We need a tabletop machine that throws table tennis balls, for people who practise alone at home or in a club. It stands on one end of a normal table and sends standard 40 mm balls over the 152.5 mm net. We'd build it for a big sports-goods company that sells it under its own name. They take 20,000 a year and reopen the price every year. It sits in the middle of the market, so cost matters a lot, but a machine that jams comes straight back to us.

It should hold 50 balls (135 g) and serve up to 70 a minute, with the pace adjustable. I want ball speeds up to about 15 m/s, and topspin or backspin on demand. The throw should go from level to 20 degrees up, and the setting has to hold against 1.5 N m when someone bumps the machine or refills it. Sideways, the player picks either a fixed line or a spread of up to about 1 m, measured 2.4 m away, with a couple of narrower spreads in between. Angle and spread can be set by hand. Speed, spin and pace are set on the machine or with the infrared remote we already buy. Children will put their hands among the balls while it runs, so think about that.

Assembled and set for packing, it has to fit a space of 300 x 230 x 470 mm and weigh under 3.5 kg without the adapter. The adapter is one we already stock, 12 V and 6 A. With every motor at its rated load the machine may draw 43 W at most.

**Design reasoning**

The brief sets three separate problems: let out one ball at a time, throw it with a chosen spin, and aim it. A ball weighs only 2.7 g, so the real loads come from jams and hands. I take a 5 N push on the hopper rim as the handling case. With the rim 303 mm above the tilt axis, that is 1.5 N m, as much as the brief asks.

**Speed and spin from two small wheels**

One wheel against a fixed shoe is the cheapest thrower. The ball rolls along the shoe, so its centre moves at half the rim speed: 14 m/s from a 28 m/s rim, and always with the same spin. Two wheels, one above the other and each with its own motor, give either spin by running at different speeds.

Each wheel is 44.5 mm across and sits directly on a 12 V can motor, with no belt. At 12,000 rpm the rim runs at π × 0.0445 × 200 = 28 m/s. That is well above 15 m/s because a spinning ball leaves at roughly the mean of two unequal rim speeds.

The axes are 82.5 mm apart, which leaves a 38 mm gap for a 40 mm ball. The tyres are natural rubber, 4.25 mm thick under the ball, vulcanised onto nylon cores. I estimate that they press with 12 to 18 N. Each motor reaches into its wheel, so its bearing ends 4.5 mm from the ball's path and carries little overhang. Two ribs behind the head plate keep the wheels from spreading.

**One ball at a time, without crushing any**

Balls fall from the hopper into a 43 mm duct. A pocket wheel under the hopper is the obvious feeder. Four 43 mm pockets make it over 100 mm across and about a ball deep, and its rigid edges shear any ball that is half in. I split the job instead.

An 88 mm steel disc, 1.5 mm thick, reaches into the neck from the side. Its rim stands 37.5 mm from a springy acetal blade, so it holds the column up. One notch a turn opens the gap to 44.5 mm and tops up two balls waiting below. A fork then pushes the lower ball past a leaf spring, and it rolls down two rails to the wheels. A cam draws the fork back and a spring makes the pushing stroke, so a ball that jams there meets only the spring.

Disc, cam and a soft TPU stirrer share one vertical shaft. Two stirrer fingers that fold at about 2 N, 48 mm out, need 0.19 N m. The cam needs about 0.03 N m, and rubbing brings the design load to 0.3 N m. The motor gives 5 W at 6,000 rpm, or 0.008 N m. Three gear pairs (12:42, 12:50, 12:60) make 72.9:1, which leaves about 0.42 N m after 10% loss in each mesh. The shaft turns at 82 rpm. The gears are module 0.7, and the last mesh carries 0.3 / 0.021 = 14 N. The feed motor can reverse to free a ball.

**Aiming the whole upper half**

Swinging only the head would put a moving joint in the ball's path. I sweep and tilt everything above the base, so hopper, feed and wheels stay in line.

A servo with stored limits would need fewer pieces for the sweep, but its gear play and electronics would then set the straight line. I use a 20 rpm gearmotor with a 10 mm crank that rocks a link about a movable fulcrum. The lever shifts that fulcrum by 15.9 mm. With the fulcrum under the arm's pin the stroke is zero, and the pins hold the head straight while the motor runs on. The other clicks give ±2.7, ±7.3 and ±12.9 degrees. The motor's 0.4 N m makes 40 N at the crank pin, and at least 1.3 N m at the spindle on the widest setting. I allow 0.3 N m at the spindle, including a spring of 0.1 N m that keeps the pins on one flank.

The 10 mm steel spindle runs in two acetal bushes, whose bearing lengths are about 45 mm apart between their middles. The 5 N push puts about 41 N on the upper one.

For elevation, a worm would hold without clamping but adds a gear pair. A clevis, a bracket and one M6 bolt in a 36 mm knob are enough. The friction washer works at a mean radius of 7.8 mm. With a friction of 0.3, holding 1.5 N m takes 640 N of clamp, or about 0.8 N m at the knob. Only the far cheeks are clamped; the near ones keep a 1 mm gap, so bending scatter does no harm. The head throws 9 degrees up with the tilt at zero, and the tilt runs from -11 to +14. The rails fall 17 degrees, so 3 degrees of fall remain at full elevation. That is what limits the upward range.

**Making 20,000 a year**

Housings are moulded ABS with 1.8 to 2.5 mm walls, drafted to draw from simple tools. Slides are kept for openings that need them, such as the vents. The ball body is split down its middle, so duct, rails and spring seats are open to the mould. Hopper and wheel guards are polycarbonate because they take knocks. Most sliding pieces are acetal or nylon. Chassis, clevis, bracket and bottom are stamped steel. The 2 mm bottom plate weighs 209 × 165 × 2 mm × 7.85 g/cm³ = 0.54 kg, low down where it steadies the machine. It isn't enough yet: the 5 N push tips the machine sideways, 5 × 0.44 = 2.2 N m against 28 × 0.068 = 1.9 N m, so the feet must stand wider. Steel sleeves carry the preload of the two body bolts past the plastic.

Motors, switch, supply socket, keypad, feet and fasteners are bought. One board carries four current-limited motor bridges and the infrared receiver, which looks out at the player. Two leads rise through the deck and hang in loops on the far side, so sweep and tilt can move them. Slots in deck and chassis pass the finished plugs, and strain reliefs snap in afterwards.

The sweep motor goes into the base from below and its linkage on from above, then the deck. The upper half is built separately: gearbox, housing, ball body with head, tray, and the feed shaft from above, whose cone finds the gear and cam. Upper half and base meet at the tilt bolt, and the bottom plate with the board closes the base. Hopper and stirrer come off by hand to clear a ball.

**Against the brief**

- Capacity, 50 balls: to be tested, with about three to spare. The bowl holds about 2.8 litres. If the balls fill 0.6 of it, that is 2.8 × 0.6 / 0.0335 = 50 balls level with the rim. Neck and body take about three more, 53 in all. A bowl 15 mm lower would lose 0.6 litre at some 400 cm² and hold only 42 in all, eight too few.
- Rate: 82 turns a minute against 70, so the drive meets it. At that speed the gap is wider than a ball for under 0.1 s, and feeding without gaps is to be tested.
- Speed, 15 m/s: to be tested, with little margin. The ball is gripped over 18 mm. A mean of 10 N per wheel at a friction of 1 gives √(2 × 20 × 0.018 / 0.0027) = 16 m/s. Grip sets the limit, and strong spin will cost speed.
- Spin both ways: provided by separate motors; the amount is to be tested.
- Controls and jams: not shown. Keypad and receiver are there, but the program that sets speed, spin and pace and stops or reverses a jammed feed has still to be written and tried.
- Elevation: met, from 2 degrees down to 23 up against level to 20. The ball leaves at least 196 mm above the table, but at 15 m/s it drops 9.81 × 0.08² / 2 = 31 mm on the 1.2 m to the net. A level throw therefore just touches the net and needs about a degree more; slower balls need more still.
- Holding 1.5 N m: to be tested. It takes 0.8 N m at the knob if the washer's friction is 0.3, plus what the tilted upper half's own weight adds, still to be worked out.
- Spread: met, 2 × 2.4 × tan 12.9° = 1.10 m against about 1 m, with 0.23 and 0.61 m between.
- Packing size: met with the tilt at zero, 270 x 202 x 440 mm in 300 x 230 x 470. Tilted, it grows to about 330 mm long and 462 mm high.
- Mass: met, the pieces add up to about 2.8 kg, under 3.5 kg.
- Power: to be tested. I estimate 2 × 1.45 A for the wheels, 0.4 for the feed at its 0.3 N m load, 0.2 for the sweep and 0.05 for the board, so 3.55 A × 12 V = 42.6 W. That leaves only 0.4 W, which a slightly less efficient motor would use up. The feed's 0.4 A already assumes 74% efficiency, high for a small brushed motor, so a better one may be needed. With every motor at its current limit it takes 5.9 A of the adapter's 6.
- Hands: missed, and not yet safe. The stirrer folds, but a small finger can reach the disc down the neck, and at the current limit its rim pushes with 1.2 / 0.044 = 27 N. The guards cover only the wheels' outer halves, so fingers can reach the tyres at the outlet, which needs a guard too. Before release the open hopper needs a lid, with a switch that cuts the feed motor whenever lid or hopper is off, and both must be tested. Still to be worked out are how the lid is held, and how it reaches a switch that stays on the body when the hopper comes off. That costs a mould and some wiring, and the lid has 30 mm of packing height left. The model still has neither the lid nor its switch, nor the outlet guard.
- Cost: not costed; quotes are needed before release. More than thirty moulds are the obvious target in the price talks.

Other trade-offs are mine. The wheels run on the motors' own sleeve bearings at a fixed gap, so wear shows in the throw; a life test must show whether they last. No sensor counts balls, and there is no emergency stop beyond the rocker switch.

design.py (build123d, millimetres) builds the pieces and their assembly, and ends with product, the parts list, where each made piece names the folder of its shop programs. Its other words: bodies: what moves as one, the first standing still; joins: how the copies of a body hold; joints: a tree, each at 0 in the pose drawn; stops: copies that meet at the end of a range; loops: pins that close a linkage; couples: gears, screws, belts and cables; followers: pushed along until they touch; springs: their two ends; cables: drawn only; order: each copy with the way it comes from, and how far; show: about six seconds of the product at work; comes_out: pulls right out; along: threaded on before the wire is fixed; carries: the load of its use; yearly: how many are made in a year; spec: the ratings, loads, sizes and flows of such a product; drives: what moves each axis; tools: tool points with their payload. Part 1 of 3:

FILE: design.py
"""Tabletop two-wheel table tennis ball launcher.

The origin lies on the table under the sweep axis, and the ball leaves toward -x.
Housings are drawn on the sweep axis at their height in the machine; turning parts on their own axis.
Pieces that are moulded crosswise lie flat (x along the machine, y up, z toward the near side) and stand up by SIDE.
An area is (x0, x1, y0, y1).
"""
from functools import cache
from math import acos, asin, atan2, cos, degrees, dist, hypot, pi, radians, sin, sqrt, tan

from build123d import *


# ---------------------------------------------------------------- general sizes
WALL, THIN, RIB = 2.5, 2, 1.6  # moulded walls and ribs
DRAFT, SLIGHT = 1, 0.6  # degrees, on walls and on ribs and bores
FIT, PLAY, GAP = 0.12, 0.2, 0.3  # a moulding on steel; a moulding on a moulding; room between neighbours
LEAD_IN, FUNNEL = 0.4, 0.8  # chamfers on fits, and on those that close out of sight
PRESS = 0.04  # steadies a steel pin that is shut in at both ends
BALL_D, DUCT_D = 40, 43  # ITTF ball and its duct
SIDE = Location(Plane.XZ)
FLIP = Rot(180, 0, 0)
ORIGIN = [(0, 0)]
CUT = Mode.SUBTRACT

# thread-forming screws by diameter: pilot, clearance hole, boss, counterbore
PILOT = {2.2: 1.8, 2.9: 2.4, 3.5: 2.9}
CLEAR = {2.2: 2.5, 2.5: 2.9, 2.9: 3.3, 3: 3.4, 3.5: 3.9, 4: 4.5, 6: 6.4}
BOSS = {2.2: 5.2, 2.9: 6.4, 3.5: 7.4}
COUNTERBORE = {2.2: 4.6, 2.9: 6.2, 3: 6.2}
PAN_HEAD = {2.2: (4.2, 1.8), 2.5: (5, 2.1), 2.9: (5.5, 2.4), 3: (5.6, 2.4), 3.5: (6.6, 2.9), 4: (8, 3.1)}
BUSH = {6: (9, 12), 8: (11, 14), 10: (13, 18)}  # by shaft: outside and flange
BUSH_L, BUSH_FLANGE, BARB, BARB_L, SLIT_W = 9, 1.5, 0.35, 1.5, 1  # the slit end snaps behind its seat
BUSH_SEAT_L = BUSH_L - BARB_L - PLAY
COLLAR_TAP_H = 1.4  # extruded collar of a thread in sheet
CLIP_T, GROOVE_W = 0.7, 0.75  # DIN 6799
GROMMET_HOLE, GROMMET_D, GROMMET_BORE, GROMMET_GRIP = 8, 11.5, 4.2, 2
GROMMET_LIP, TIE_W, TIE_T = 1.6, 2.5, 1.1  # a cable tie behind the grommet takes the pull
RELIEF_HOLE, RELIEF_D, RELIEF_H = 10, 12.5, (2.5, 4)  # split strain relief: hole, head, height above and below the panel
PLUG_WAY = 6.4  # slot beside each relief, at least 15 long with its hole; it passes the JST XHP-4 plug, 12.3 x 5.7
LEAD_D, WIRE_D = 4, 1.5
TERMINAL_X, TERMINAL_L = 9, 4  # solder tags of the motors
PULL_SPRING = dict(wire=0.8, outer=6.4, active_coils=32, free_length=36)  # of fork and sweep: 0.74 N/mm; lengths count inside the hooks
HOOK_D, HOOK_STEM_D, HOOK_STEP = 4, 7.2, PULL_SPRING["outer"] / 2 + GAP  # its posts, their stems, and from its axis to their shoulders


def polar(r, angle, about=(0, 0)):
    return about[0] + r * cos(radians(angle)), about[1] + r * sin(radians(angle))


def inset(area, by):
    x0, x1, y0, y1 = area
    return x0 + by, x1 - by, y0 + by, y1 - by


def around(at, length, width):
    return at[0] - length / 2, at[0] + length / 2, at[1] - width / 2, at[1] + width / 2


def grid(xs, ys):
    return [(x, y) for x in xs for y in ys]


def lean(depth, draft=SLIGHT):
    return abs(depth) * tan(radians(draft))


# ---------------------------------------------------------------- base
LIP, LIP_Z0, LIP_Z1 = (-121, 94, -85.5, 85.5), 12, 21
WEDGE_FOOT, WEDGE_TOP, SHOULDER_Z = (-115, 87, -81.5, 81.5), (-105, 27, -79.5, 79.5), 85
SIDE_PANEL_X, SIDE_PANEL_Z, SIDE_PANEL_RISE = (-93, -2), 78, 1.5
SIDE_LEAN = degrees(atan2(WEDGE_FOOT[3] - WEDGE_TOP[3], SHOULDER_Z - LIP_Z1))
CEILING_Z = SHOULDER_Z - WALL
PLATE, PLATE_T, PLATE_Z, PLATE_R = inset(LIP, 3), 2, 13, 3  # steel bottom
FRONT_POSTS, REAR_POSTS = grid([-70], [-66, 66]), grid([74], [-38, 38])
WELL_D, WELL_Z = 8, 32  # core of the tall posts
FEET, FOOT_D, FOOT_WEB = grid([-96, 70], [-60, 60]), 22, 4.5
BASE_RIBS_X, BASE_RIB_H = (-56, 0), 8
CABLE_WINDOW = (-52, -24, 27, 41)
SWITCH_AT, SWITCH_HOLE = (26, 46), (19.2, 13)  # x, z on the far wall
JACK_AT, JACK_D = (52, 32), 8  # 5.5 x 2.1 supply socket
KEYPAD_AT, KEYPAD, KEYPAD_SLOT = (-47.5, 50), (78, 40, 0.6), (12, 3)  # the slot passes the bare tail, 6 ways at 1 mm, 7 wide
KEY_PITCH, KEY_D = 18, 11
EYE_AT, EYE_D = (38, 30), 7  # y, z of the infrared window
BOARD_AT, BOARD, BOARD_T = (-49, 38), (120, 46), 1.6
BOARD_HOLES, STANDOFF_D, STANDOFF_H = grid([-55, 55], [-18, 18]), 4.2, 8
BOARD_Z = PLATE_Z + STANDOFF_H
SOCKETS = {"sweep": (-33, -18), "head": (-7, -18), "feed": (20, -18), "supply": (43, -16.5), "keys": (1.5, 15)}  # on the board
SOCKET_H = {"sweep": 6, "head": 7, "feed": 7, "supply": 10, "keys": 1.5}

# ---------------------------------------------------------------- deck and selector
DECK, DECK_Z = (-95.5, 16.5, -75.5, 75.5), 109
DECK_SCREWS, PILLAR_Z = grid([-85, 6], [-64, 64]), 95
DECK_RIM_H = 2  # locates the deck
DECK_LEADS = [(-45, 34), (-32, 34)]
DIAL, DIAL_Z = (-92, -49.3, -72, -17), 109.6  # raised field under the lever
COLLAR_D, COLLAR_H = 26, 3
HATCH, HATCH_Z, HATCH_WALL = (-49, 0, -72, -14), 118.5, 1.8
HATCH_SCREWS, HATCH_PAD = grid([-32], [-65, -21]), 1
LEVER_AT, LEVER_Z = (-64, -40), 110
SKIRT_D, SKIRT_H, LEVER_HUB_D, LEVER_H = 22, 3.5, 14, 22
HANDLE_L, HANDLE_W, HANDLE_Z, POINTER_L = 29, 7.4, 7, 10
CLICKS = (105, 70, 35, 0)  # lever angles of sweep levels 0 to 3; at none does the handle lie under the guard
TICK_R, TICK = 13.3, (2.4, 1, 0.4)  # engraved marks of the four levels
SELECTOR_D, SELECTOR_T, SELECTOR_Z = 49, 2.5, 91.9
STEM_D, STEM_KEY, STEM_TOP = 10, (7.6, 2.9), 121
DETENT_R, DETENT_BALL, DETENT_SEAT = 21, 5, 3.2
DETENT_AT = polar(DETENT_R, 0, LEVER_AT)
DETENT_Z = SELECTOR_Z + SELECTOR_T + sqrt(DETENT_BALL**2 - DETENT_SEAT**2) / 2
DETENT_SPRING = dict(wire=0.6, outer=4.6, active_coils=12, free_length=22)
DETENT_SPRING_Z = DETENT_Z + sqrt(DETENT_BALL**2 - (DETENT_SPRING["outer"] - 2 * DETENT_SPRING["wire"]) ** 2) / 2
DETENT_SPRING_L = HATCH_Z - THIN - DETENT_SPRING_Z
TOWER_D, TOWER_Z, POST_D = 8, 113, 9
LUG_D, LUG_H = 6, 4  # on the selector; it meets the detent's post at level 0 and a stop post at level 3
LUG_ANGLE = 2 * degrees(asin((POST_D + LUG_D - PLAY) / 4 / DETENT_R))
LUG_AT = polar(DETENT_R, -CLICKS[0] - LUG_ANGLE)
STOP_POST_AT = polar(DETENT_R, CLICKS[-1] - CLICKS[0] - 2 * LUG_ANGLE, LEVER_AT)

# ---------------------------------------------------------------- sweep drive
SWEEP = 13  # degrees each way at level 3
ARM_R, CRANK_R, CRANK_AT, PIN_D, PIN_CORE = 26, 10, (-72, 0), 5, 2
THROW, THROW_ANGLE = 10, 270 - CLICKS[0] / 2  # the selector's eccentric
SLIDER_BACK = polar(THROW, THROW_ANGLE + CLICKS[0])[0] - polar(THROW, THROW_ANGLE)[0]  # from level 3, where it lies at the end of its slots, to level 0
FULCRUM_AT, ECCENTRIC_AT = (-ARM_R - SLIDER_BACK, 0), polar(THROW, THROW_ANGLE, LEVER_AT)
SLIDER_T, GUIDES, GUIDE_D = 3, [(-60, -22), (-30, -22), (-37, 17)], 6
SLIDER_BAR, SLIDER_LEG, SLIDER_BRIDGE, YOKE_END = (-84, -22, -30, -14), 14, 22, -57
CRANK_W, CRANK_Z, CRANK_T, CRANK_TAIL = 9, 91.4, 3, 8.5
LINK_Z, LINK_H, LINK_W, LINK_L = 94.6, 5.8, 11, 57
PIN_TOP = LINK_Z + LINK_H - THIN - GAP
ARM_Z, ARM_T, ARM_HUB, ARM_HUB_L = 100.8, 4, 16.5, 11
ARM_SCREW_Z, ARM_SEAT_X, ARM_SEAT_D = 94.8, 7.2, 9.4
GEARMOTOR_D, GEARMOTOR_L, GEARMOTOR_BOSS, GEARMOTOR_PITCH = 25, (25, 31), 7, 17  # 25GA-370 face
GEARMOTOR_SHAFT = (4, 1.5, 11.5)  # diameter, flat from the axis, length
SPINDLE_D, SPINDLE_FLAT, JOURNAL_D, SPIGOT_FLAT = 10, 4, 8, 3.3
LOWER_BUSH_Z, UPPER_BUSH_Z, DECK_BOSS_Z, THRUST_T = 66, 116, 105.2, 2
SPINDLE_GROOVE_Z = LOWER_BUSH_Z - BUSH_FLANGE - PLAY - GROOVE_W
SPINDLE_Z0, SPINDLE_STEP_Z, SPINDLE_TAP, SPINDLE_GROOVE_D = 61.5, 85.5, 12, 6
SWEEP_HOOKS, SWEEP_SPRING_Z = grid([-13.5], [0, 41]), 96.5  # on the arm and on the base; 0.1 N m keeps every pin of the linkage on one flank
SWEEP_SPRING_L = dist(*SWEEP_HOOKS) + HOOK_D

# ---------------------------------------------------------------- elevation
TILT_Z, TILT_RANGE = 137, (-11, 14)  # the ball leaves from 2 degrees down to 23 up
STRAP_T, STRAP_BEND = 2.5, 2.5  # clevis and bracket: thickness, inner radius
CLEVIS_Z = UPPER_BUSH_Z + BUSH_FLANGE + THRUST_T
CLEVIS_X, CLEVIS_HALF, CLEVIS_TOP, CLEVIS_CORNER = (-12, 24.5), 16, 147, 8
BRACKET_X, BRACKET_HALF, BRACKET_R = (-13, 24), 12.5, 11
STOP_R, STOP_HEAD, CLINCH_HOLE = 16, 7, 8.7
FRICTION_D, FRICTION_T = 22, 1  # the knob clamps the far cheeks alone, so 1 mm is left between the near ones
KNOB_D, KNOB_HUB, KNOB_L, KNOB_GRIP, KNOB_FLOOR, KNOB_FLUTES = 36, 18, 68, 14, 4, 6  # the grip stands clear of housing and deck
KNOB_Y = CLEVIS_HALF + 1.6
PIVOT_BOLT = (6, 45, 10, 4)  # ISO 4017: thread, length, across flats, head

# ---------------------------------------------------------------- drive housing and feed gear
BAND, HOUSING_Z, STEP_Z, HOUSING_TOP = (-16, 123, -54, 54), 152, 185.5, 256
TOWER_HALF, TOWER_FRONT, HOUSING_R, HOUSING_EDGE, COVE_R = 52.6, (37.2, 46), 5, 3, 6
VENTS, VENT_X, VENT_PITCH, VENT_W, VENT_Z = 14, 67, 3, 1.2, (186.5, 214.5)
CHASSIS, CHASSIS_T, CHASSIS_Z = inset(BAND, 3), 2, 153
FLOOR_Z, CHASSIS_SEAT = CHASSIS_Z + CHASSIS_T, BUSH[6][0] + 2 * WALL + PLAY
HOUSING_SCREWS, BOLTS = grid([-6.5, 27], [-44, 44]), grid([-6.5, 14.5], [0])
SLEEVE_D, SLEEVE_BORE, SLEEVE_L = 6, 4.4, 34  # steel sleeves take the bolts' preload past the plastic
HOUSING_RIBS_Y, FORK_WINDOW, CHASSIS_LEAD = (-36, 36), (21, 38.6, -7, 7), [(52, 41), (45, 41)]
FEED_AT, FEED_ANGLE = (60, 0), -80
MODULE, SHIFT, BACKLASH, PINION_N = 0.7, 0.4, 0.12, 12
MAIN_N, SECOND_N, FIRST_N = 60, 50, 42
TRAIN_ANGLES = (20, -54, -87)  # from each gear's axis to the next
SECOND_AT = polar(MODULE * (MAIN_N + PINION_N) / 2, TRAIN_ANGLES[0], FEED_AT)
FIRST_AT = polar(MODULE * (SECOND_N + PINION_N) / 2, TRAIN_ANGLES[1], SECOND_AT)
MOTOR_AT = polar(MODULE * (FIRST_N + PINION_N) / 2, TRAIN_ANGLES[2], FIRST_AT)
GEAR_PINS = [FIRST_AT, SECOND_AT]
CASE, CASE_R, CASE_Z = (35, 116, -44, 30), 8, 172
CASE_SCREWS = grid([43, 108], [-36, 22])
CASE_FLOOR_Z = FLOOR_Z + WALL
GEAR_Z, GEAR_FACE, GEAR_STEP, GEAR_H, GEAR_PIN, GEAR_HUB = 158.2, 4, 4.5, 10.1, 3, 13
MAIN_FACE, PINION_L, PIN_BOSS = 5.6, 5, 7
GEAR_PIN_Z, GEAR_PIN_L = 152.7, 18
CAM_D, CAM_THROW, CAM_Z, CAM_H = 50.6, 5, 173, 7.5
CAM_NOSE, CAM_NOSE_L = (10.4, 4.3), 3  # pilots and clocks the cam on the main gear
SHAFT_D, SHAFT_FLAT, SHAFT_END_D, SHAFT_Z0, SHAFT_Z1 = 8, 3.2, 6, 145.5, 381
SHAFT_STEP_Z, SHAFT_CONE_L, SHAFT_GROOVE_D = CASE_FLOOR_Z + BUSH_FLANGE, 1.7, 4  # the cone centres cam and gear as the shaft goes in
SHAFT_GROOVE_Z = CASE_FLOOR_Z - BUSH_L - PLAY - GROOVE_W
SHAFT_FLATS = ((SHAFT_STEP_Z, CAM_Z + CAM_H + PLAY), (295, 303), (371, SHAFT_Z1))  # gear and cam, set screw, stirrer
CAN_D, CAN_BOSS, CAN_PITCH, CAN_SHAFT = 27.7, 10, 16, 2.3  # RS-385 and RS-395 face
FEED_CAN, WHEEL_CAN = (38, 11), (47, 11)  # length of can and of shaft
SHAFT_BORE = CAN_SHAFT - 0.02

# ---------------------------------------------------------------- ball body (x, z)
BODY, BODY_HALF = (-36.5, 34.5, 199, 284), 33
LABEL_PANEL, LABEL_RISE = (-26, 23, 209.5, 272), 2
PEDESTAL, PEDESTAL_HALF = (-12.6, BODY[1], 186.5, 204), 22
RING_D, RING_Z, SPIGOT_D, SPIGOT_Z = 55, 300, 49.6, 321
SPIGOT_BORE, SPIGOT_FRONT = 45, -14  # the spigot is open in front, where a ball gives way to the gate disc
CATCH_W, CATCH_SLIT, CATCH_Z, CATCH_BARB = 14, 1.4, 317, (0.75, 0.6)  # two tongues hold the hopper with about 60 N; reach and rise of their barbs
GATE_X, GATE_ROOT, GATE_HALF, GATE_LIP_Y = -22.5, (250, 260), 16, 12  # back of the gate spring, and its crossbar in the front duct wall
GATE_W, GATE_T, GATE_ROOM = (14, 6), (1.5, 1), 2.6  # root and tip of its blade, 0.6 N/mm, and the room behind; the gap to the disc's rim is 37.5
SIDE_RIBS_X = (0, -4.5)  # keep the ball in line with disc and blade
REST_AT, CHUTE = (0, 231), 17  # centre of the waiting ball; fall of the rails, 3 degrees at full elevation
RAIL_HALF, GUIDE_Y = 15.5, 21  # the rails, and the rib opposite the leaf spring
RAIL_DROP = sqrt((BALL_D / 2) ** 2 - RAIL_HALF**2)
RAIL_END, TONGUE_X, TONGUE_Z, MOUTH_Z = 12, (-33.2, -24.4), 266, 242
DUCT_WALL_Z = (247.5, 245.5)  # lower ends, front and rear
BODY_SCREWS = [(-30.8, 272), (29, 272), (29, 252), (4, 191.8)]
HEAD_SCREWS, HEAD_PEG, PEG_D = grid([-29], [248.5, 260.5]), (-29, 214), 3.4
EAR, EAR_SCREW, EAR_BOSS_Y = (-26, -11.5, 232, 246.8), (-16, 242), 18  # the head plate's hold in the body
SCREW_SEAT = 3  # from the joint of the halves to the screw heads
NUT_CELL, NUT_WASHER = (7.2, 6.1, 4.3), (9, 4.3, 0.8)  # width, height, depth in each half; ISO 7089 M4
FORK_AT, FORK_TAIL, FORK_REST, NOSE_D, FORK_PIN = (26, 196), 20, 2, 6, 3
PAD_X, PAD_Z, PAD_HALF, FORK_HUB, FORK_HALF = -5.7, (25, 47), 7, 7.4, 7.8
FORK_BACK, FORK_ANGLE, FORK_FORTH = (degrees(asin((polar(CAM_THROW, turn, FEED_AT)[0] - CAM_D / 2 - NOSE_D / 2 - FORK_AT[0]) / FORK_TAIL)) - FORK_REST
                                     for turn in (180, FEED_ANGLE, 0))
HOOK_R, HOOK_POST, SPRING_Y, HOOK_OVER = 10.5, (-20, 202), 12, 6  # both posts reach that far past the spring
HOOK_AT = polar(HOOK_R, 90 + FORK_ANGLE, FORK_AT)
FORK_SPRING_L = dist(HOOK_AT, HOOK_POST) + HOOK_D  # 44.8 to 50.2 over the stroke: with 2 N of initial tension 8.5 to 12.5 N, and 800 MPa in the hooks
LEAF_T, LEAF_W, LEAF_PAD, LEAF_Y, LEAF_BEND = 0.3, 4, 7, 23.5, 2.5
LEAF_SCREW, LEAF_PEG, LEAF_PEG_D, LEAF_ROOT = 14, 19.5, 2, (10, 22.5)  # along the rails from the waiting ball
LEAF_KNEE, LEAF_RAMP, LEAF_TIP, LEAF_ANGLE = -0.7, 8.2, 3, 35  # the ball bends it 1.5 and is free after 18.6 of the fork's 21

# ---------------------------------------------------------------- head (x, z)
NIP_AT, THROW_UP, WHEEL_SPAN = (-77.5, 212.5), 9, 82.5  # a gap of 38: tyres of 40 Shore A press a ball with 12 to 18 N
WHEELS = [polar(WHEEL_SPAN / 2, way - THROW_UP, NIP_AT) for way in (90, -90)]
WHEEL_TURNS = (-THROW_UP, 180 - THROW_UP)
WHEEL_D, WHEEL_W, CORE_D, CORE_HUB, CORE_WEB_Z = 44.5, 20, 38, 12, 8
TREAD_SEAT_D, TYRE_EDGE = 36, 1  # under the ball's track the rubber is thicker than at the wheel's face
HUB_D, HUB_Z, HUB_STEP_Z, HUB_KEY, HUB_TAP = 10, (-4, 11.8), 4, (7, 2.7), 8
HUB_BORE_Z = 1.5  # end of the press bore
PLATE_Y, COLLAR_Y, BAR_HALF, BAR_RIM = 22, 11, 17, (2, 0.8)
MOTOR_FACE_Y, POT_BORE, POT_WALL = 7, 28.4, 1.5  # the motor reaches into the wheel, so its bearing lies 4.5 from the ball's track
POT_VENTS, POT_VENT = 4, (11, 16, 7)  # the wheel draws air along the can: inner and outer radius, width
PLATE_BACK_Y = PLATE_Y + 3
SPINE_X, SPINE_T = 11.6, 1.8  # two ribs in the wire channel keep the wheels from spreading
CHEEK_Y, CHEEK_RIM_Y = 27, 21.5
CHEEK_BROW, CHEEK_TOE_X, CHEEK_INSTEP_X, CHEEK_SOLE = (-55, 233), -74, -59, [(-70, 188), (-44, 193.3)]
GUARD_D, GUARD_FACE, GUARD_BACK, GUARD_POST_R = 57, (13, 15), -12, 26.2
GUARD_POSTS = [polar(GUARD_POST_R, a) for a in (0, 90, 180)]
GUARD_BOSS, GUARD_RING, GUARD_EYE = (22, 18), (13, 21), 9.5  # diameter and height of the two steps
CUP_D, CUP_Y, BRIDGE_HALF, BRIDGE_Y = 36, 76, 15, 40
CUP_SCREW, CUP_BOSS_Y = 28, 33.5  # the cover's screw, and where its boss meets the plate's
CUP_VENTS, CUP_VENT_R, CUP_VENT_W, CUP_VENT_ANGLE = 6, 12.5, 3, 32  # air inlets in the cover's end

# ---------------------------------------------------------------- gate disc and its covers
TRAY_D, TRAY_Z = 103, (276, 288)
TRAY_RECESS, TRAY_TUBE, TRAY_SCREWS = 26, 17.5, [(18, 10), (-5, 21)]
LID_Z, LID_HUB, LID_HUB_Z, LID_EYE, LID_EYE_Z, LID_RELIEF = 299, 39, 315.5, 17, 309, 62
LID_SCREWS, LID_BOSS = [polar(48.7, a) for a in (0, 110, -110)], 7.4
DISC_D, DISC_T, DISC_Z, NOTCH_D = 88, 1.5, 291, 46
DISC_HUB_D, DISC_HUB_H, DISC_PILOT, SET_SCREW_Z = 24, 12.5, 11, 6.5
DISC_SCREWS = [polar(8.75, a) for a in (60, 180, 300)]
DISC_HOLES = (DISC_PILOT + 0.1, 3.2)  # for the hub's nose and for its screws
TRAY_BUSH_Z = TRAY_Z[1] - WALL
DISC_HUB_Z = TRAY_BUSH_Z + BUSH_FLANGE + PLAY

# ---------------------------------------------------------------- hopper
RIM, RIM_R, RIM_Z, RIM_T = (-130, 140, -101, 101), 72, 440, 3.5
BOWL = [  # height, front, rear, half width, corner radius
    (339, -28.2, 28.2, 28.2, 28.2),
    (344, -29, 36, 30, 30),
    (347.5, -31, 64, 39, 39),
    (351, -34, 102, 56, 54),
    (360, -45, 122, 71, 66),
    (376, -73, 126.5, 81, 68),
    (393, -103, 128, 86, 64),
    (408, -118, 129.5, 88.5, 62),
    (424, -121, 131, 90.5, 62),
    (439, -122, 132, 91.5, 62),
]
SHAFT_BOSS_D, SHAFT_BOSS_Z, SHAFT_HOLE = 14, (344.5, 348.5, 354), 9
STIRRER_R, STIRRER_HUB, STIRRER_H, STIRRER_GRIP = 48, 15, 13, 0.15  # TPU of 85 Shore A, pushed onto the shaft's flat
FINGER_T, FINGER_H = (2.5, 1.5), 8  # root and tip; a finger folds back from a wedged ball under about 2 N


# ================================================================ features
def pull(sketch, z0, z1, draft=0, mode=Mode.ADD):
    """Extrudes a sketch from level z0 to level z1; it narrows toward z1 by the draft."""
    way = Vector(0, 0, 1 if z1 > z0 else -1)
    faces = [Pos(0, 0, z0) * (f if f.normal_at().dot(way) > 0 else -f) for f in sketch.faces()]
    extrude(faces, abs(z1 - z0), dir=way, taper=draft, mode=mode)


def rectangle(area, r=0, z=0):
    x0, x1, y0, y1 = area
    with BuildSketch(Plane.XY.offset(z)) as s, Locations(((x0 + x1) / 2, (y0 + y1) / 2)):
        RectangleRounded(x1 - x0, y1 - y0, r) if r else Rectangle(x1 - x0, y1 - y0)
    return s.sketch


def outline(points, r=0, on=Plane.XY):
    with BuildSketch(on) as s:
        Polygon(*points, align=None)
        if r:
            fillet(s.vertices(), r)
    return s.sketch


def slot(a, b, width):
    with BuildSketch() as s:
        SlotCenterPoint(((a[0] + b[0]) / 2, (a[1] + b[1]) / 2), b, width)
    return s.sketch


def flatted(d, flat):
    """A circle with one flat toward +x."""
    with BuildSketch() as s:
        Circle(d / 2)
        with Locations((flat + d / 2, 0)):
            Rectangle(d, d, mode=CUT)
    return s.sketch


def flat_socket(d, flat, mouth, throat):
    """A hole with one flat, which has these sizes at its throat and opens toward its mouth."""
    wider = lean(mouth - throat)
    pull(flatted(d + 2 * wider, flat + wider), mouth, throat, SLIGHT, CUT)


def block(area, z0, z1, r=0, draft=DRAFT, mode=Mode.ADD):
    pull(rectangle(area, r), z0, z1, draft, mode)


def boss(places, d, z0, z1, draft=SLIGHT, mode=Mode.ADD):
    """Round bosses of diameter d at z0, which narrow toward z1."""
    radii = (d / 2, d / 2 - lean(z1 - z0, draft))[:: 1 if z1 > z0 else -1]
    with Locations(*[(x, y, (z0 + z1) / 2) for x, y in places]):
        Cone(*radii, abs(z1 - z0), mode=mode) if draft else Cylinder(d / 2, abs(z1 - z0), mode=mode)


def bore(places, d, z0, z1, draft=0):
    boss(places, d, z0, z1, draft, CUT)


def seat(places, d, z0, z1, draft=0, lead=LEAD_IN):
    """Bores with a lead-in at z0."""
    bore(places, d, z0, z1, draft)
    bore(places, d + 2 * lead, z0, z0 + (lead if z1 > z0 else -lead), 45)


def peg(places, d, z0, z1, lead=FUNNEL):
    """Pins with a lead-in at z1."""
    shoulder = z1 - (lead if z1 > z0 else -lead)
    boss(places, d, z0, shoulder)
    boss(places, d - 2 * lean(shoulder - z0), shoulder, z1, 40)


def lead_way(ends, holes):
    """The slot through which a plug passes, and the holes in it for the strain reliefs."""
    with BuildSketch() as s:
        add(slot(*ends, PLUG_WAY))
        with Locations(*holes):
            Circle(RELIEF_HOLE / 2)
    return s.sketch


def pilot(places, screw, z0, z1):
    """Cored holes for thread-forming screws that enter at z0."""
    seat(places, PILOT[screw], z0, z1, SLIGHT)


def bush_seat(places, shaft, z, end):
    """The seat of a bush whose flange lies on z, and the room for its barbs from there to the end."""
    ledge = z + (BUSH_SEAT_L if end > z else -BUSH_SEAT_L)
    seat(places, BUSH[shaft][0] + 0.05, z, ledge)
    bore(places, BUSH[shaft][0] + 2 * BARB + GAP, ledge, end, -SLIGHT)


def along_x(z, d, x0, x1, mode=Mode.ADD):
    with Locations(((x0 + x1) / 2, 0, z)):
        Cylinder(d / 2, x1 - x0, rotation=(0, 90, 0), mode=mode)


def turned(points, mode=Mode.ADD):
    """Revolves a half section (radius, z) about z."""
    revolve(outline(points, on=Plane.XZ), Axis.Z, mode=mode)


def top_edges(builder, way=1):
    return builder.faces().sort_by(Axis.Z)[-1 if way > 0 else 0].outer_wire().edges()


def teeth(count, shift):
    """Involute spur gear of 20 degrees, with a tooth on +x."""
    pitch = MODULE * count / 2
    base, root, tip = pitch * cos(radians(20)), pitch + MODULE * (shift - 1.25), pitch + MODULE * (shift + 1)
    involute = lambda r: tan(a := acos(min(base / r, 1))) - a
    thick = MODULE * (pi / 2 + 2 * shift * tan(radians(20))) - BACKLASH / 2
    half = lambda r: degrees(thick / (2 * pitch) + involute(pitch) - involute(r))
    radii = [root + (tip - root) * k / 4 for k in range(5)]
    with BuildLine(mode=Mode.PRIVATE) as tooth:
        Spline(*[polar(r, -half(r)) for r in radii])
        RadiusArc(polar(tip, -half(tip)), polar(tip, half(tip)), -tip)
        Spline(*[polar(r, half(r)) for r in radii[::-1]])
        RadiusArc(polar(root, half(root)), polar(root, 360 / count - half(root)), -root)
    return Face(Wire([edge.rotate(Axis.Z, 360 * k / count) for k in range(count) for edge in tooth.edges()]))


def meshed(wheel_angle, wheel_teeth, toward):
    """The angle at which a pinion, lying toward that direction from its wheel, is in mesh."""
    return toward + 180 + 180 / PINION_N - (wheel_angle - toward) * wheel_teeth / PINION_N


# ================================================================ base
def far_wall(x, z, rise=0):
    """The plane of the base's far wall at that place, looking out."""
    y = WEDGE_FOOT[3] - lean(z - LIP_Z1, SIDE_LEAN) + rise
    return Plane((x, y, z), x_dir=(-1, 0, 0), z_dir=(0, *polar(1, SIDE_LEAN)))


def far_openings():
    """The openings in the far wall, drawn straight out along y."""
    inside = lambda at, rise=0: Plane(far_wall(*at, rise - WALL - GAP).origin, x_dir=(1, 0, 0), z_dir=(0, 1, 0))
    with BuildPart() as cutters:
        with BuildSketch(inside(SWITCH_AT)):
            Rectangle(*SWITCH_HOLE)
        with BuildSketch(inside(KEYPAD_AT, SIDE_PANEL_RISE)):
            Rectangle(*KEYPAD_SLOT)
        with BuildSketch(inside(JACK_AT)):
            Circle((JACK_D + GAP) / 2)
        extrude(amount=20)
    return cutters.part


def eye_opening():
    with BuildPart() as cutter:
        with BuildSketch(Plane.YZ.offset(WEDGE_FOOT[0] + 2 * WALL)), Locations(EYE_AT):
            Circle(EYE_D / 2)
        extrude(amount=-40)
    return cutter.part


def side_panels(by):
    """Both raised side panels as one body, drawn in by that much."""
    low, high = (far_wall(0, z, SIDE_PANEL_RISE - by).origin for z in (LIP_Z1 - by, SIDE_PANEL_Z - by))
    x0, x1, taper = SIDE_PANEL_X[0] + by, SIDE_PANEL_X[1] - by, lean(high.Z - low.Z)
    with BuildPart() as panels:
        loft([rectangle((x0, x1, -low.Y, low.Y), z=low.Z), rectangle((x0 + taper, x1 - taper, -high.Y, high.Y), z=high.Z)], ruled=True)
    return panels.part


def wedge(by):
    """The lower and upper outline of the wedge, drawn in by that much."""
    def at(z):
        x0, x1, y0, y1 = (a + (b - a) * (z - LIP_Z1) / (SHOULDER_Z - LIP_Z1) for a, b in zip(WEDGE_FOOT, WEDGE_TOP))
        slope = (WEDGE_FOOT[1] - WEDGE_TOP[1]) / (SHOULDER_Z - LIP_Z1)
        return rectangle((x0 + by, x1 - by * hypot(1, slope), y0 + by, y1 - by), z=z)
    return [at(LIP_Z1 - by), at(SHOULDER_Z - by)]


def make_base():
    plate_top = PLATE_Z + PLATE_T
    with BuildPart() as base:
        loft(wedge(0), ruled=True)
        fillet(base.edges().filter_by_position(Axis.Z, LIP_Z1 + 1, SHOULDER_Z), WALL)
        with BuildPart() as lip:
            block(LIP, LIP_Z0, LIP_Z1, r=3, draft=1.5)
            fillet(top_edges(lip), 1.2)
        add(side_panels(0))
        with BuildPart(mode=CUT):  # the room inside, less its posts and ribs
            loft(wedge(WALL), ruled=True)
            block(inset(LIP, WALL), LIP_Z0, LIP_Z1 - WALL, r=1)
            add(side_panels(WALL))
            bore(FRONT_POSTS, WELL_D + 2 * THIN, CEILING_Z, WELL_Z - THIN, SLIGHT)
            bore(FRONT_POSTS, BOSS[3.5], plate_top, WELL_Z, -SLIGHT)
            bore(REAR_POSTS, BOSS[3.5], plate_top, SHOULDER_Z, -SLIGHT)
            bore(ORIGIN, BUSH[8][0] + 2 * WALL, LOWER_BUSH_Z, CEILING_Z, -SLIGHT)
            bore(GUIDES, BOSS[2.9], CEILING_Z, CEILING_Z - 5, SLIGHT)
            for x in BASE_RIBS_X:
                block(around((x, 0), RIB, 2 * LIP[3]), CEILING_Z, CEILING_Z - BASE_RIB_H, mode=CUT)
            block((BASE_RIBS_X[0], LIP[1] / 2, -RIB / 2, RIB / 2), CEILING_Z, CEILING_Z - BASE_RIB_H, mode=CUT)
        with BuildPart():  # rim that locates the deck
            block(inset(DECK, WALL + PLAY), SHOULDER_Z, SHOULDER_Z + DECK_RIM_H, r=1, draft=5)
            block(inset(DECK, WALL + PLAY + RIB), SHOULDER_Z + DECK_RIM_H, SHOULDER_Z, mode=CUT)
        boss(GUIDES, GUIDE_D, SHOULDER_Z, SHOULDER_Z + SLIDER_T + GAP)
        pilot(GUIDES, 2.9, SHOULDER_Z + SLIDER_T + GAP, CEILING_Z - 5)
        step = SWEEP_SPRING_Z - HOOK_STEP
        boss(SWEEP_HOOKS[1:], HOOK_STEM_D, SHOULDER_Z, step)
        boss(SWEEP_HOOKS[1:], HOOK_D, step, DECK_Z - WALL - 2 * GAP)
        bore(SWEEP_HOOKS[1:], HOOK_STEM_D - 2 * RIB, CEILING_Z, step - THIN, SLIGHT)
        bore(FRONT_POSTS, WELL_D, SHOULDER_Z, WELL_Z, SLIGHT)
        pilot(FRONT_POSTS, 3.5, plate_top, WELL_Z - THIN)
        pilot(REAR_POSTS, 3.5, plate_top, plate_top + 14)
        bush_seat(ORIGIN, 8, LOWER_BUSH_Z, SHOULDER_Z)
        bore([CRANK_AT], GEARMOTOR_BOSS + PLAY, CEILING_Z, SHOULDER_Z)
        bore([polar(GEARMOTOR_PITCH / 2, a, CRANK_AT) for a in (90, -90)], CLEAR[3], CEILING_Z, SHOULDER_Z)
        boss(DECK_SCREWS, COUNTERBORE[2.9] + 2 * THIN, SHOULDER_Z, PILLAR_Z)
        bore(DECK_SCREWS, COUNTERBORE[2.9], PILLAR_Z - WALL, CEILING_Z, -SLIGHT)
        bore(DECK_SCREWS, CLEAR[2.9], PILLAR_Z - WALL, PILLAR_Z)
        block(CABLE_WINDOW, CEILING_Z, SHOULDER_Z, r=4, draft=0, mode=CUT)
        add([far_openings(), eye_opening()], mode=CUT)
    return base.part


def standoff_places():
    return [(BOARD_AT[0] + x, BOARD_AT[1] + y) for x, y in BOARD_HOLES]


def make_bottom_plate():
    with BuildPart() as plate:
        block(PLATE, 0, PLATE_T, r=PLATE_R, draft=0)
        bore(FRONT_POSTS + REAR_POSTS, CLEAR[3.5], 0, PLATE_T)
        boss(FEET, 3 + PLATE_T, PLATE_T, PLATE_T + COLLAR_TAP_H, 0)
        bore(FEET, 3, 0, PLATE_T + COLLAR_TAP_H)  # M3
        bore(standoff_places(), STANDOFF_D, 0, PLATE_T)
    return plate.part


def make_board():
    with BuildPart() as board:
        block(around((0, 0), *BOARD), 0, BOARD_T, draft=0)
        bore(BOARD_HOLES, 3.2, 0, BOARD_T)
    return board.part


def make_deck():
    under = DECK_Z - WALL
    hanging = SELECTOR_Z + SELECTOR_T + GAP
    with BuildPart() as deck:
        block(DECK, SHOULDER_Z, DECK_Z, r=2.5)
        fillet(top_edges(deck), 1.5)
        block(DIAL, DECK_Z, DIAL_Z, r=1.5, draft=15)
        with BuildPart(mode=CUT):  # the room inside, less its bosses
            block(inset(DECK, WALL), SHOULDER_Z, under, r=1)
            bore(DECK_SCREWS, BOSS[2.9], PILLAR_Z, under, -SLIGHT)
            bore(ORIGIN, BUSH[10][1], under, DECK_BOSS_Z, SLIGHT)
            bore([LEVER_AT], STEM_D + 2 * WALL, under, hanging, SLIGHT)
            bore([DETENT_AT, STOP_POST_AT], POST_D, under, hanging, SLIGHT)
            bore(HATCH_SCREWS, BOSS[2.9], under, under - HATCH_PAD, SLIGHT)
        with BuildPart():
            boss(ORIGIN, COLLAR_D, DECK_Z, DECK_Z + COLLAR_H, DRAFT)
            bore(ORIGIN, COLLAR_D - 2 * THIN, DECK_Z + COLLAR_H, DECK_Z, DRAFT)
        boss(ORIGIN, BUSH[10][1], DECK_Z, UPPER_BUSH_Z)
        boss([LEVER_AT], STEM_D + 2 * WALL, DECK_Z, LEVER_Z)
        boss([DETENT_AT], TOWER_D, DECK_Z, TOWER_Z)
        bush_seat(ORIGIN, 10, UPPER_BUSH_Z, DECK_BOSS_Z)
        seat([LEVER_AT], STEM_D + PLAY, hanging, LEVER_Z, SLIGHT)
        bore([DETENT_AT], DETENT_BALL + PLAY, hanging, TOWER_Z, -SLIGHT)
        bore([STOP_POST_AT], POST_D - 2 * RIB, hanging, under, SLIGHT)
        pilot(DECK_SCREWS, 2.9, PILLAR_Z, under)
        bore(HATCH_SCREWS, CLEAR[2.9], under - HATCH_PAD, DECK_Z)
        pull(lead_way(DECK_LEADS, DECK_LEADS), under, DECK_Z, mode=CUT)
        pull(slot(*DECK_LEADS, RELIEF_D + 1), under, DECK_Z - GROMMET_GRIP, mode=CUT)
        with Locations(*[Pos(*polar(TICK_R, a, LEVER_AT), DIAL_Z) * Rot(0, 0, a) for a in CLICKS]):
            Box(TICK[0], TICK[1], 2 * TICK[2], mode=CUT)
    return deck.part


def make_raised_cover():
    under = HATCH_Z - THIN
    with BuildPart() as cover:
        block(HATCH, DECK_Z, HATCH_Z, r=2)
        fillet(top_edges(cover), 1.2)
        block(inset(HATCH, HATCH_WALL), DECK_Z, under, r=0.8, mode=CUT)
        boss(HATCH_SCREWS, BOSS[2.9], under, DECK_Z)
        pilot(HATCH_SCREWS, 2.9, DECK_Z, under)
        boss([DETENT_AT], 3, under, under - 2.5, 5)  # centres the detent spring
    return cover.part


def make_lever():
    socket = STEM_TOP - LEVER_Z
    nose = LEVER_H - HANDLE_Z
    with BuildPart() as lever:
        boss(ORIGIN, SKIRT_D, 0, SKIRT_H, DRAFT)
        fillet(top_edges(lever), 1)
        boss(ORIGIN, LEVER_HUB_D, SKIRT_H, LEVER_H, DRAFT)
        pull(outline([(2, -6), (POINTER_L, -0.6), (POINTER_L, 0.6), (2, 6)]), SKIRT_H, LEVER_H, SLIGHT)
        with BuildPart():  # handle with a rounded nose, which overhangs the skirt
            block((-HANDLE_L, 0, -HANDLE_W / 2, HANDLE_W / 2), 0, LEVER_H)
            with BuildSketch(Plane.XZ) as side:
                Polygon((0, 0), (0, LEVER_H), (0.5 - HANDLE_L, LEVER_H), (0.2 - HANDLE_L, HANDLE_Z), (-SKIRT_D / 2 - 0.2, HANDLE_Z), (-SKIRT_D / 2 - 0.1, 0), align=None)
                fillet(side.vertices().sort_by_distance((-HANDLE_L, LEVER_H))[0], nose - 1)
            extrude(amount=HANDLE_W, both=True, mode=Mode.INTERSECT)
        for start, roof in ((3, 11), (6, 15.5), (10, 19)):  # the handle is cored out from below
            block((start - HANDLE_L, -SKIRT_D / 2 - 1.2, -1.5, 1.5), HANDLE_Z, roof, mode=CUT)
        block((1.6 - SKIRT_D / 2, -5.6, -1.5, 1.5), 0, LEVER_H - 3, mode=CUT)
        pull(flatted(STEM_KEY[0] + PLAY, STEM_KEY[1] + PLAY / 2), 0, socket, SLIGHT, CUT)
        bore(ORIGIN, CLEAR[2.9], socket, LEVER_H)
        bore(ORIGIN, COUNTERBORE[2.9], LEVER_H, socket + WALL, SLIGHT)
    return lever.part


def make_selector():
    shoulder, top = LEVER_Z - SELECTOR_Z, STEM_TOP - SELECTOR_Z
    with BuildPart() as selector:
        boss(ORIGIN, SELECTOR_D, 0, SELECTOR_T, DRAFT)
        boss(ORIGIN, STEM_D, SELECTOR_T, shoulder)
        pull(flatted(*STEM_KEY), shoulder, top, SLIGHT)
        peg([polar(THROW, THROW_ANGLE)], PIN_D, 0, SHOULDER_Z + GAP - SELECTOR_Z)
        bore([polar(THROW, THROW_ANGLE)], PIN_CORE, SELECTOR_T, -3, SLIGHT)
        boss([LUG_AT], LUG_D, SELECTOR_T, SELECTOR_T + LUG_H)
        bore([LUG_AT], LUG_D - 2 * RIB, 0, SELECTOR_T + LUG_H - THIN, SLIGHT)
        bore(ORIGIN, STEM_D - 2 * WALL, 0, shoulder - THIN, SLIGHT)
        pilot(ORIGIN, 2.9, top, shoulder - THIN)
        bore([polar(DETENT_R, -a) for a in CLICKS], DETENT_SEAT, 0, SELECTOR_T)
    return selector.part


def make_slider():
    """Drawn about its fulcrum pin."""
    x0, x1, y0, y1 = SLIDER_BAR
    yoke = ECCENTRIC_AT[0]
    height = LINK_Z - SHOULDER_Z
    shifted = Pos(-FULCRUM_AT[0], 0)
    ways = [((x - SLIDER_BACK - PLAY, y), (x + PLAY, y)) for x, y in GUIDES]
    fork = (yoke, LEVER_AT[1] - THROW - GAP), (yoke, ECCENTRIC_AT[1] + GAP)
    with BuildPart() as slider:
        with BuildSketch() as plan:
            add(shifted * rectangle(SLIDER_BAR, 3))
            add(shifted * rectangle((yoke - SLIDER_LEG / 2, yoke + SLIDER_LEG / 2, YOKE_END, y1), 3))
            add(rectangle((-SLIDER_BRIDGE / 2, SLIDER_BRIDGE / 2, (y0 + y1) / 2, GUIDES[-1][1])))
            add(shifted * slot(*ways[-1], SLIDER_LEG))
            for way, play in zip(ways, (PLAY, PLAY, 2 * GAP)):  # the third slot only holds it down
                add(shifted * slot(*way, GUIDE_D + play), mode=CUT)
            add(shifted * slot(*fork, PIN_D + PLAY), mode=CUT)
        extrude(amount=SLIDER_T)
        pull(shifted * slot(*fork, PIN_D + PLAY + 2 * FUNNEL), SLIDER_T, SLIDER_T - FUNNEL, 45, CUT)
        boss(ORIGIN, LINK_W, SLIDER_T, height)
        peg(ORIGIN, PIN_D, height, PIN_TOP - SHOULDER_Z, LEAD_IN)
        bore(ORIGIN, LINK_W - 2 * WALL, 0, height - THIN, DRAFT)
        bore(ORIGIN, PIN_CORE, PIN_TOP - SHOULDER_Z, height, SLIGHT)
    return slider.part


def make_crank(tapped_hole=True):
    d, flat, _ = GEARMOTOR_SHAFT
    foot, tail = SHOULDER_Z + 1 - CRANK_Z, (CRANK_TAIL - CRANK_W / 2, 0)
    with BuildPart() as crank:
        pull(slot((-CRANK_R, 0), tail, CRANK_W), 0, CRANK_T, DRAFT)
        pull(slot((0, 0), tail, CRANK_W), 0, -CRANK_T, DRAFT)
        boss(ORIGIN, CRANK_W - 1, -CRANK_T, foot, DRAFT)
        peg([(-CRANK_R, 0)], PIN_D, CRANK_T, PIN_TOP - CRANK_Z, LEAD_IN)
        pull(flatted(d + 0.08, flat + 0.04), foot, CRANK_T, mode=CUT)
        if tapped_hole:
            along_x(0, 3, 0, CRANK_TAIL + 1, CUT)  # M3
    return crank.part


def make_link():
    """Drawn about its pin; the crank pin and the fulcrum pin run in the groove beneath."""
    with BuildPart() as link:
        pull(slot((-LINK_L, 0), (0, 0), LINK_W), 0, LINK_H, DRAFT)
        pull(slot((-LINK_L, 0), (2 * GAP, 0), PIN_D + PLAY), 0, LINK_H - THIN, SLIGHT, CUT)
        peg(ORIGIN, PIN_D, LINK_H, ARM_Z + ARM_T + FUNNEL - LINK_Z)
        bore(ORIGIN, PIN_CORE - 0.4, ARM_Z + ARM_T + FUNNEL - LINK_Z, LINK_H, SLIGHT)
        boss([(-LINK_L, 0)], 3, LINK_H, DECK_Z - WALL - 1 - LINK_Z)  # under the deck it keeps the link on the crank pin
    return link.part


def arm_screw_hole():
    with BuildPart() as hole:
        along_x(ARM_SCREW_Z - ARM_Z, CLEAR[3], SPINDLE_FLAT - 0.5, ARM_SEAT_X)
        along_x(ARM_SCREW_Z - ARM_Z, ARM_SEAT_D, ARM_SEAT_X, 3 * ARM_HUB)
    return hole.part


def make_sweep_arm():
    """A screw draws its flat against the spindle's, so that it has no play."""
    land = 7.5 - ARM_HUB_L
    with BuildPart() as arm:
        with BuildSketch() as plan:
            Circle(ARM_HUB / 2)
            add(slot((-ARM_R, 0), (0, 0), LINK_W + 1))
        pull(plan.sketch, 0, ARM_T, DRAFT)
        boss(ORIGIN, ARM_HUB - 0.5, 0, -ARM_HUB_L)
        flat_socket(SPINDLE_D + FIT, SPINDLE_FLAT, ARM_T, land)
        pull(flatted(SPINDLE_D + FIT, SPINDLE_FLAT), land, -ARM_HUB_L, mode=CUT)
        seat([(-ARM_R, 0)], PIN_D + PLAY, 0, ARM_T, SLIGHT, FUNNEL)
        boss(SWEEP_HOOKS[:1], HOOK_D, 0, -ARM_HUB_L)
        add(arm_screw_hole(), mode=CUT)
    return arm.part


def make_bush(shaft):
    """The flange stands on z = 0 and the slit sleeve points down."""
    outside, flange = BUSH[shaft]
    r, inside, hook = outside / 2, (shaft + FIT) / 2, BARB_L - BUSH_L
    with BuildPart() as bush:
        turned([(inside, hook + 1), (inside + LEAD_IN, -BUSH_L), (r - PLAY, -BUSH_L), (r + BARB, hook - GAP), (r + BARB, hook), (r, hook), (r, 0),
                (flange / 2, 0), (flange / 2, BUSH_FLANGE), (inside + LEAD_IN, BUSH_FLANGE), (inside, BUSH_FLANGE - LEAD_IN)])
        for size in ((2 * flange, SLIT_W), (SLIT_W, 2 * flange)):
            block(around((0, 0), *size), -BUSH_L, -BUSH_FLANGE, mode=CUT)
    return bush.part


def shaft_end(d, groove_d, z0, groove_z):
    """Half section of a chamfered shaft end with its clip groove."""
    return [(0, z0), (d / 2 - LEAD_IN, z0), (d / 2, z0 + LEAD_IN), (d / 2, groove_z), (groove_d / 2, groove_z),
            (groove_d / 2, groove_z + GROOVE_W), (d / 2, groove_z + GROOVE_W)]


def mill_flat(flat, z0, z1):
    block((flat, flat + 5, -6, 6), z0, z1, draft=0, mode=CUT)


def tapped(d, core, z, depth):
    """A tapped blind hole down from z, drilled three pitches deeper."""
    floor = z - depth - 3 * (d - core)
    turned([(0, z), (d / 2, z), (d / 2, z - depth), (core / 2, z - depth), (core / 2, floor), (0, floor - core / 2 / tan(radians(59)))], CUT)


SPINDLE_Z1 = CLEVIS_Z + STRAP_T - PLAY


def make_spindle():
    big, small = SPINDLE_D / 2, JOURNAL_D / 2
    with BuildPart() as spindle:
        turned(shaft_end(JOURNAL_D, SPINDLE_GROOVE_D, SPINDLE_Z0, SPINDLE_GROOVE_Z) + [
            (small, SPINDLE_STEP_Z), (big - LEAD_IN, SPINDLE_STEP_Z), (big, SPINDLE_STEP_Z + LEAD_IN),
            (big, CLEVIS_Z), (small, CLEVIS_Z), (small, SPINDLE_Z1 - LEAD_IN), (small - LEAD_IN, SPINDLE_Z1), (0, SPINDLE_Z1)])
        tapped(5, 4.2, SPINDLE_Z1, SPINDLE_TAP)
        mill_flat(SPINDLE_FLAT, SPINDLE_STEP_Z, DECK_BOSS_Z)
        mill_flat(SPIGOT_FLAT, CLEVIS_Z, SPINDLE_Z1)
        along_x(ARM_SCREW_Z, 3, -SPINDLE_D, SPINDLE_D, CUT)  # M3
    return spindle.part


# ================================================================ elevation
def strap(xs, half, height, corner):
    """A U of strip that stands on z = 0, with rounded cheeks."""
    with BuildPart() as u:
        with BuildSketch(Plane.YZ.offset(xs[0])) as section:
            with Locations((0, height)):
                RectangleRounded(2 * half, 2 * height, STRAP_BEND + STRAP_T)
                RectangleRounded(2 * (half - STRAP_T), 2 * (height - STRAP_T), STRAP_BEND, mode=CUT)
            split(bisect_by=Plane.XZ.offset(-height), keep=Keep.TOP)
        extrude(amount=xs[1] - xs[0])
        fillet(u.edges().filter_by(Axis.Y).group_by(Axis.Z)[-1], corner)
    return u.part

def stop_slot():
    """The curved slot about the pivot in which the stop screw's head runs."""
    low, high = TILT_RANGE
    spare = degrees(PLAY / STOP_R)
    with BuildSketch() as s:
        with BuildLine(mode=Mode.PRIVATE) as path:
            CenterArc((0, 0), STOP_R, spare - high, high - low - 2 * spare)
        SlotArc(path.wire(), STOP_HEAD + 2 * PLAY)
    return s.sketch


def spigot_hole():
    return flatted(JOURNAL_D + 0.1, SPIGOT_FLAT + 0.05)


def make_clevis():
    pivot = Pos(0, 0, TILT_Z - CLEVIS_Z) * SIDE
    with BuildPart() as clevis:
        add(strap(CLEVIS_X, CLEVIS_HALF, CLEVIS_TOP - CLEVIS_Z, CLEVIS_CORNER))
        pull(spigot_hole(), 0, STRAP_T, mode=CUT)
        with Locations(pivot):
            Cylinder(CLEAR[6] / 2, 2 * CLEVIS_HALF, mode=CUT)
        extrude(pivot * stop_slot(), CLEVIS_HALF, dir=(0, -1, 0), mode=CUT)
    return clevis.part


def make_tilt_bracket():
    """Drawn with its web on z = 0; it hangs under the chassis."""
    reach = CHASSIS_Z - TILT_Z
    with BuildPart() as bracket:
        add(strap(BRACKET_X, BRACKET_HALF, reach + BRACKET_R, BRACKET_R))
        bore(BOLTS, CLEAR[4], 0, STRAP_T)
        with Locations(Pos(0, 0, reach) * SIDE):
            Cylinder(CLEAR[6] / 2, 2 * BRACKET_HALF, mode=CUT)
            Cylinder(CLINCH_HOLE / 2, BRACKET_HALF, align=(Align.CENTER, Align.CENTER, Align.MIN), mode=CUT)
            with Locations((STOP_R, 0, STRAP_T - BRACKET_HALF + COLLAR_TAP_H)):
                Cylinder((4 + STRAP_T) / 2, COLLAR_TAP_H, align=(Align.CENTER, Align.CENTER, Align.MAX))
                Cylinder(2, BRACKET_HALF, align=(Align.CENTER, Align.CENTER, Align.MAX), mode=CUT)  # M4
    return bracket.part


def make_ring(outside, inside, height):
    with BuildPart() as ring:
        boss(ORIGIN, outside, 0, height, 0)
        bore(ORIGIN, inside, 0, height)
    return ring.part


def pivot_bolt_in_knob():
    return Pos(0, 0, KNOB_FLOOR) * make_bolt(*PIVOT_BOLT)


def make_knob():
    """Moulded over the head of the pivot bolt."""
    neck = KNOB_L - KNOB_GRIP
    with BuildPart() as knob:
        with BuildSketch(mode=Mode.PRIVATE) as grip:
            Circle(KNOB_D / 2)
            with PolarLocations(KNOB_D / 2 + 5, KNOB_FLUTES, start_angle=30):
                Circle(7, mode=CUT)
        pull(grip.sketch, KNOB_L, neck, DRAFT)
        boss(ORIGIN, KNOB_HUB, neck, 0)
        bore(ORIGIN, KNOB_D - 8, KNOB_L, neck + WALL, DRAFT)
        bore(ORIGIN, KNOB_HUB - 2 * WALL, neck + WALL, KNOB_FLOOR + PIVOT_BOLT[3] + WALL, 2 * DRAFT)
        add(pivot_bolt_in_knob(), mode=CUT)
    return knob.part


# ================================================================ feed drive
def make_chassis():
    with BuildPart() as chassis:
        block(CHASSIS, 0, CHASSIS_T, r=PLATE_R, draft=0)
        bore(BOLTS, CLEAR[4], 0, CHASSIS_T)
        bore(HOUSING_SCREWS, CLEAR[3.5], 0, CHASSIS_T)
        bore(CASE_SCREWS, CLEAR[2.9], 0, CHASSIS_T)
        bore([FEED_AT], CHASSIS_SEAT, 0, CHASSIS_T)
        bore(GEAR_PINS, PIN_BOSS + PLAY, 0, CHASSIS_T)
        pull(lead_way(CHASSIS_LEAD, CHASSIS_LEAD[:1]), 0, CHASSIS_T, mode=CUT)
    return chassis.part


def make_bolt_sleeve():
    """Stands on the chassis and bears the nut's washer; its upper end dowels the ball body."""
    return make_ring(SLEEVE_D, SLEEVE_BORE, SLEEVE_L)


def make_gear_plate():
    foot = CASE_FLOOR_Z - BUSH_SEAT_L
    with BuildPart() as plate:
        block(CASE, FLOOR_Z, CASE_FLOOR_Z, r=CASE_R)
        with BuildPart():  # rim that locates the cover
            block(inset(CASE, THIN + PLAY), CASE_FLOOR_Z, CASE_FLOOR_Z + 0.6, r=CASE_R - THIN, draft=5)
            block(inset(CASE, THIN + PLAY + 1.2), CASE_FLOOR_Z + 0.6, CASE_FLOOR_Z, r=CASE_R - THIN - 1.2, mode=CUT)
        boss([FEED_AT], BUSH[6][0] + 2 * WALL, FLOOR_Z, foot)
        boss(GEAR_PINS, PIN_BOSS, CASE_FLOOR_Z, GEAR_Z - PLAY)
        boss(GEAR_PINS, PIN_BOSS, FLOOR_Z, GEAR_PIN_Z - RIB)  # these clock the plate in the chassis
        seat([FEED_AT], BUSH[6][0] + 0.05, CASE_FLOOR_Z, FLOOR_Z)
        bore([FEED_AT], BUSH[6][0] + 0.05, FLOOR_Z, foot, -SLIGHT)
        seat(GEAR_PINS, GEAR_PIN - PRESS, GEAR_Z - PLAY, GEAR_PIN_Z)
        bore(CASE_SCREWS, CLEAR[2.9], FLOOR_Z, CASE_FLOOR_Z)
    return plate.part


MOTOR_TURN = TRAIN_ANGLES[2] + 90
MOTOR_SCREWS = [polar(CAN_PITCH / 2, MOTOR_TURN + a, MOTOR_AT) for a in (0, 180)]


def make_gear_cover():
    under, hub_top = CASE_Z - WALL, GEAR_Z + GEAR_H + PLAY
    with BuildPart() as cover:
        block(CASE, CASE_FLOOR_Z, CASE_Z, r=CASE_R)
        fillet(top_edges(cover), 1.5)
        block(inset(CASE, THIN), CASE_FLOOR_Z, under, r=CASE_R - THIN, mode=CUT)
        boss(CASE_SCREWS, BOSS[2.9], under, CASE_FLOOR_Z)
        boss(GEAR_PINS, PIN_BOSS, under, hub_top)
        pilot(CASE_SCREWS, 2.9, CASE_FLOOR_Z, under)
        seat(GEAR_PINS, GEAR_PIN + 0.1, hub_top, GEAR_PIN_Z + GEAR_PIN_L + GAP)
        seat([FEED_AT], GEAR_HUB + 2 * GAP, under, CASE_Z)  # keeps the main gear within reach of the shaft's cone; on the shaft it runs clear
        bore([MOTOR_AT], CAN_BOSS + PLAY, under, CASE_Z)
        bore(MOTOR_SCREWS, CLEAR[2.5], under, CASE_Z)
    return cover.part


def dish(count, hub_d, z0, z1):
    """Thins a wheel to a web between its hub and its rim."""
    with BuildPart() as recess:
        boss(ORIGIN, MODULE * count - 7, z0, z1, 5)
        bore(ORIGIN, hub_d, z0, z1, -5)
    add(recess.part, mode=CUT)


def pin_bore():
    """Parallel, with a tapered mouth."""
    bore(ORIGIN, GEAR_PIN + FIT, 0, GEAR_H)
    bore(ORIGIN, GEAR_PIN + FIT + 2 * lean(WALL, 5), 0, WALL, 5)


def make_first_gear():
    with BuildPart() as gear:
        pull(teeth(PINION_N, SHIFT), 0, GEAR_STEP)
        pull(teeth(FIRST_N, -SHIFT), GEAR_STEP, GEAR_STEP + GEAR_FACE)
        dish(FIRST_N, PIN_BOSS, GEAR_STEP + GEAR_FACE, GEAR_STEP + THIN)
        boss(ORIGIN, PIN_BOSS, GEAR_STEP + GEAR_FACE, GEAR_H, 5)
        pin_bore()
    return gear.part


def make_second_gear():
    with BuildPart() as gear:
        pull(teeth(SECOND_N, -SHIFT), 0, GEAR_FACE)
        pull(teeth(PINION_N, SHIFT), GEAR_FACE, GEAR_H)
        dish(SECOND_N, PIN_BOSS, 0, GEAR_FACE - THIN)
        pin_bore()
    return gear.part


def shaft_socket(mouth, throat):
    """Its mouth is uppermost and has a lead-in."""
    flat_socket(SHAFT_D + FIT, SHAFT_FLAT + FIT / 2, mouth, throat)
    pull(flatted(SHAFT_D + 2 * FUNNEL, SHAFT_FLAT + FUNNEL), mouth, mouth - 2 * FUNNEL, 30, CUT)


MAIN_GEAR_Z = GEAR_Z + GEAR_STEP


def make_main_gear():
    foot, top = SHAFT_STEP_Z + PLAY - MAIN_GEAR_Z, CAM_Z - MAIN_GEAR_Z
    with BuildPart() as gear:
        pull(teeth(MAIN_N, -SHIFT), 0, MAIN_FACE)
        dish(MAIN_N, GEAR_HUB + 0.5, MAIN_FACE, THIN)
        boss(ORIGIN, GEAR_HUB, MAIN_FACE, top)
        boss(ORIGIN, GEAR_HUB, 0, foot)
        pull(flatted(CAM_NOSE[0] + PLAY, CAM_NOSE[1] + PLAY / 2), top, top - CAM_NOSE_L - PLAY, SLIGHT, CUT)
        shaft_socket(top - CAM_NOSE_L - PLAY, foot)
    return gear.part


def make_motor_pinion():
    with BuildPart() as pinion:
        pull(teeth(PINION_N, SHIFT), 0, PINION_L)
        seat(ORIGIN, SHAFT_BORE, PINION_L, 0)
    return pinion.part


def make_cam():
    centre = [(CAM_THROW, 0)]
    with BuildPart() as cam:
        boss(centre, CAM_D, 0, CAM_H)
        bore(centre, CAM_D - 2 * WALL, CAM_H, THIN, DRAFT)
        boss(ORIGIN, GEAR_HUB, THIN, CAM_H)
        pull(flatted(*CAM_NOSE), 0, -CAM_NOSE_L, SLIGHT)
        shaft_socket(CAM_H, -CAM_NOSE_L)
    return cam.part


def make_feed_shaft():
    r = SHAFT_D / 2
    with BuildPart() as shaft:
        turned(shaft_end(SHAFT_END_D, SHAFT_GROOVE_D, SHAFT_Z0, SHAFT_GROOVE_Z) + [
            (SHAFT_END_D / 2, SHAFT_STEP_Z), (r, SHAFT_STEP_Z + SHAFT_CONE_L), (r, SHAFT_Z1 - LEAD_IN), (r - LEAD_IN, SHAFT_Z1), (0, SHAFT_Z1)])
        for z0, z1 in SHAFT_FLATS:
            mill_flat(SHAFT_FLAT, z0, z1)
    return shaft.part
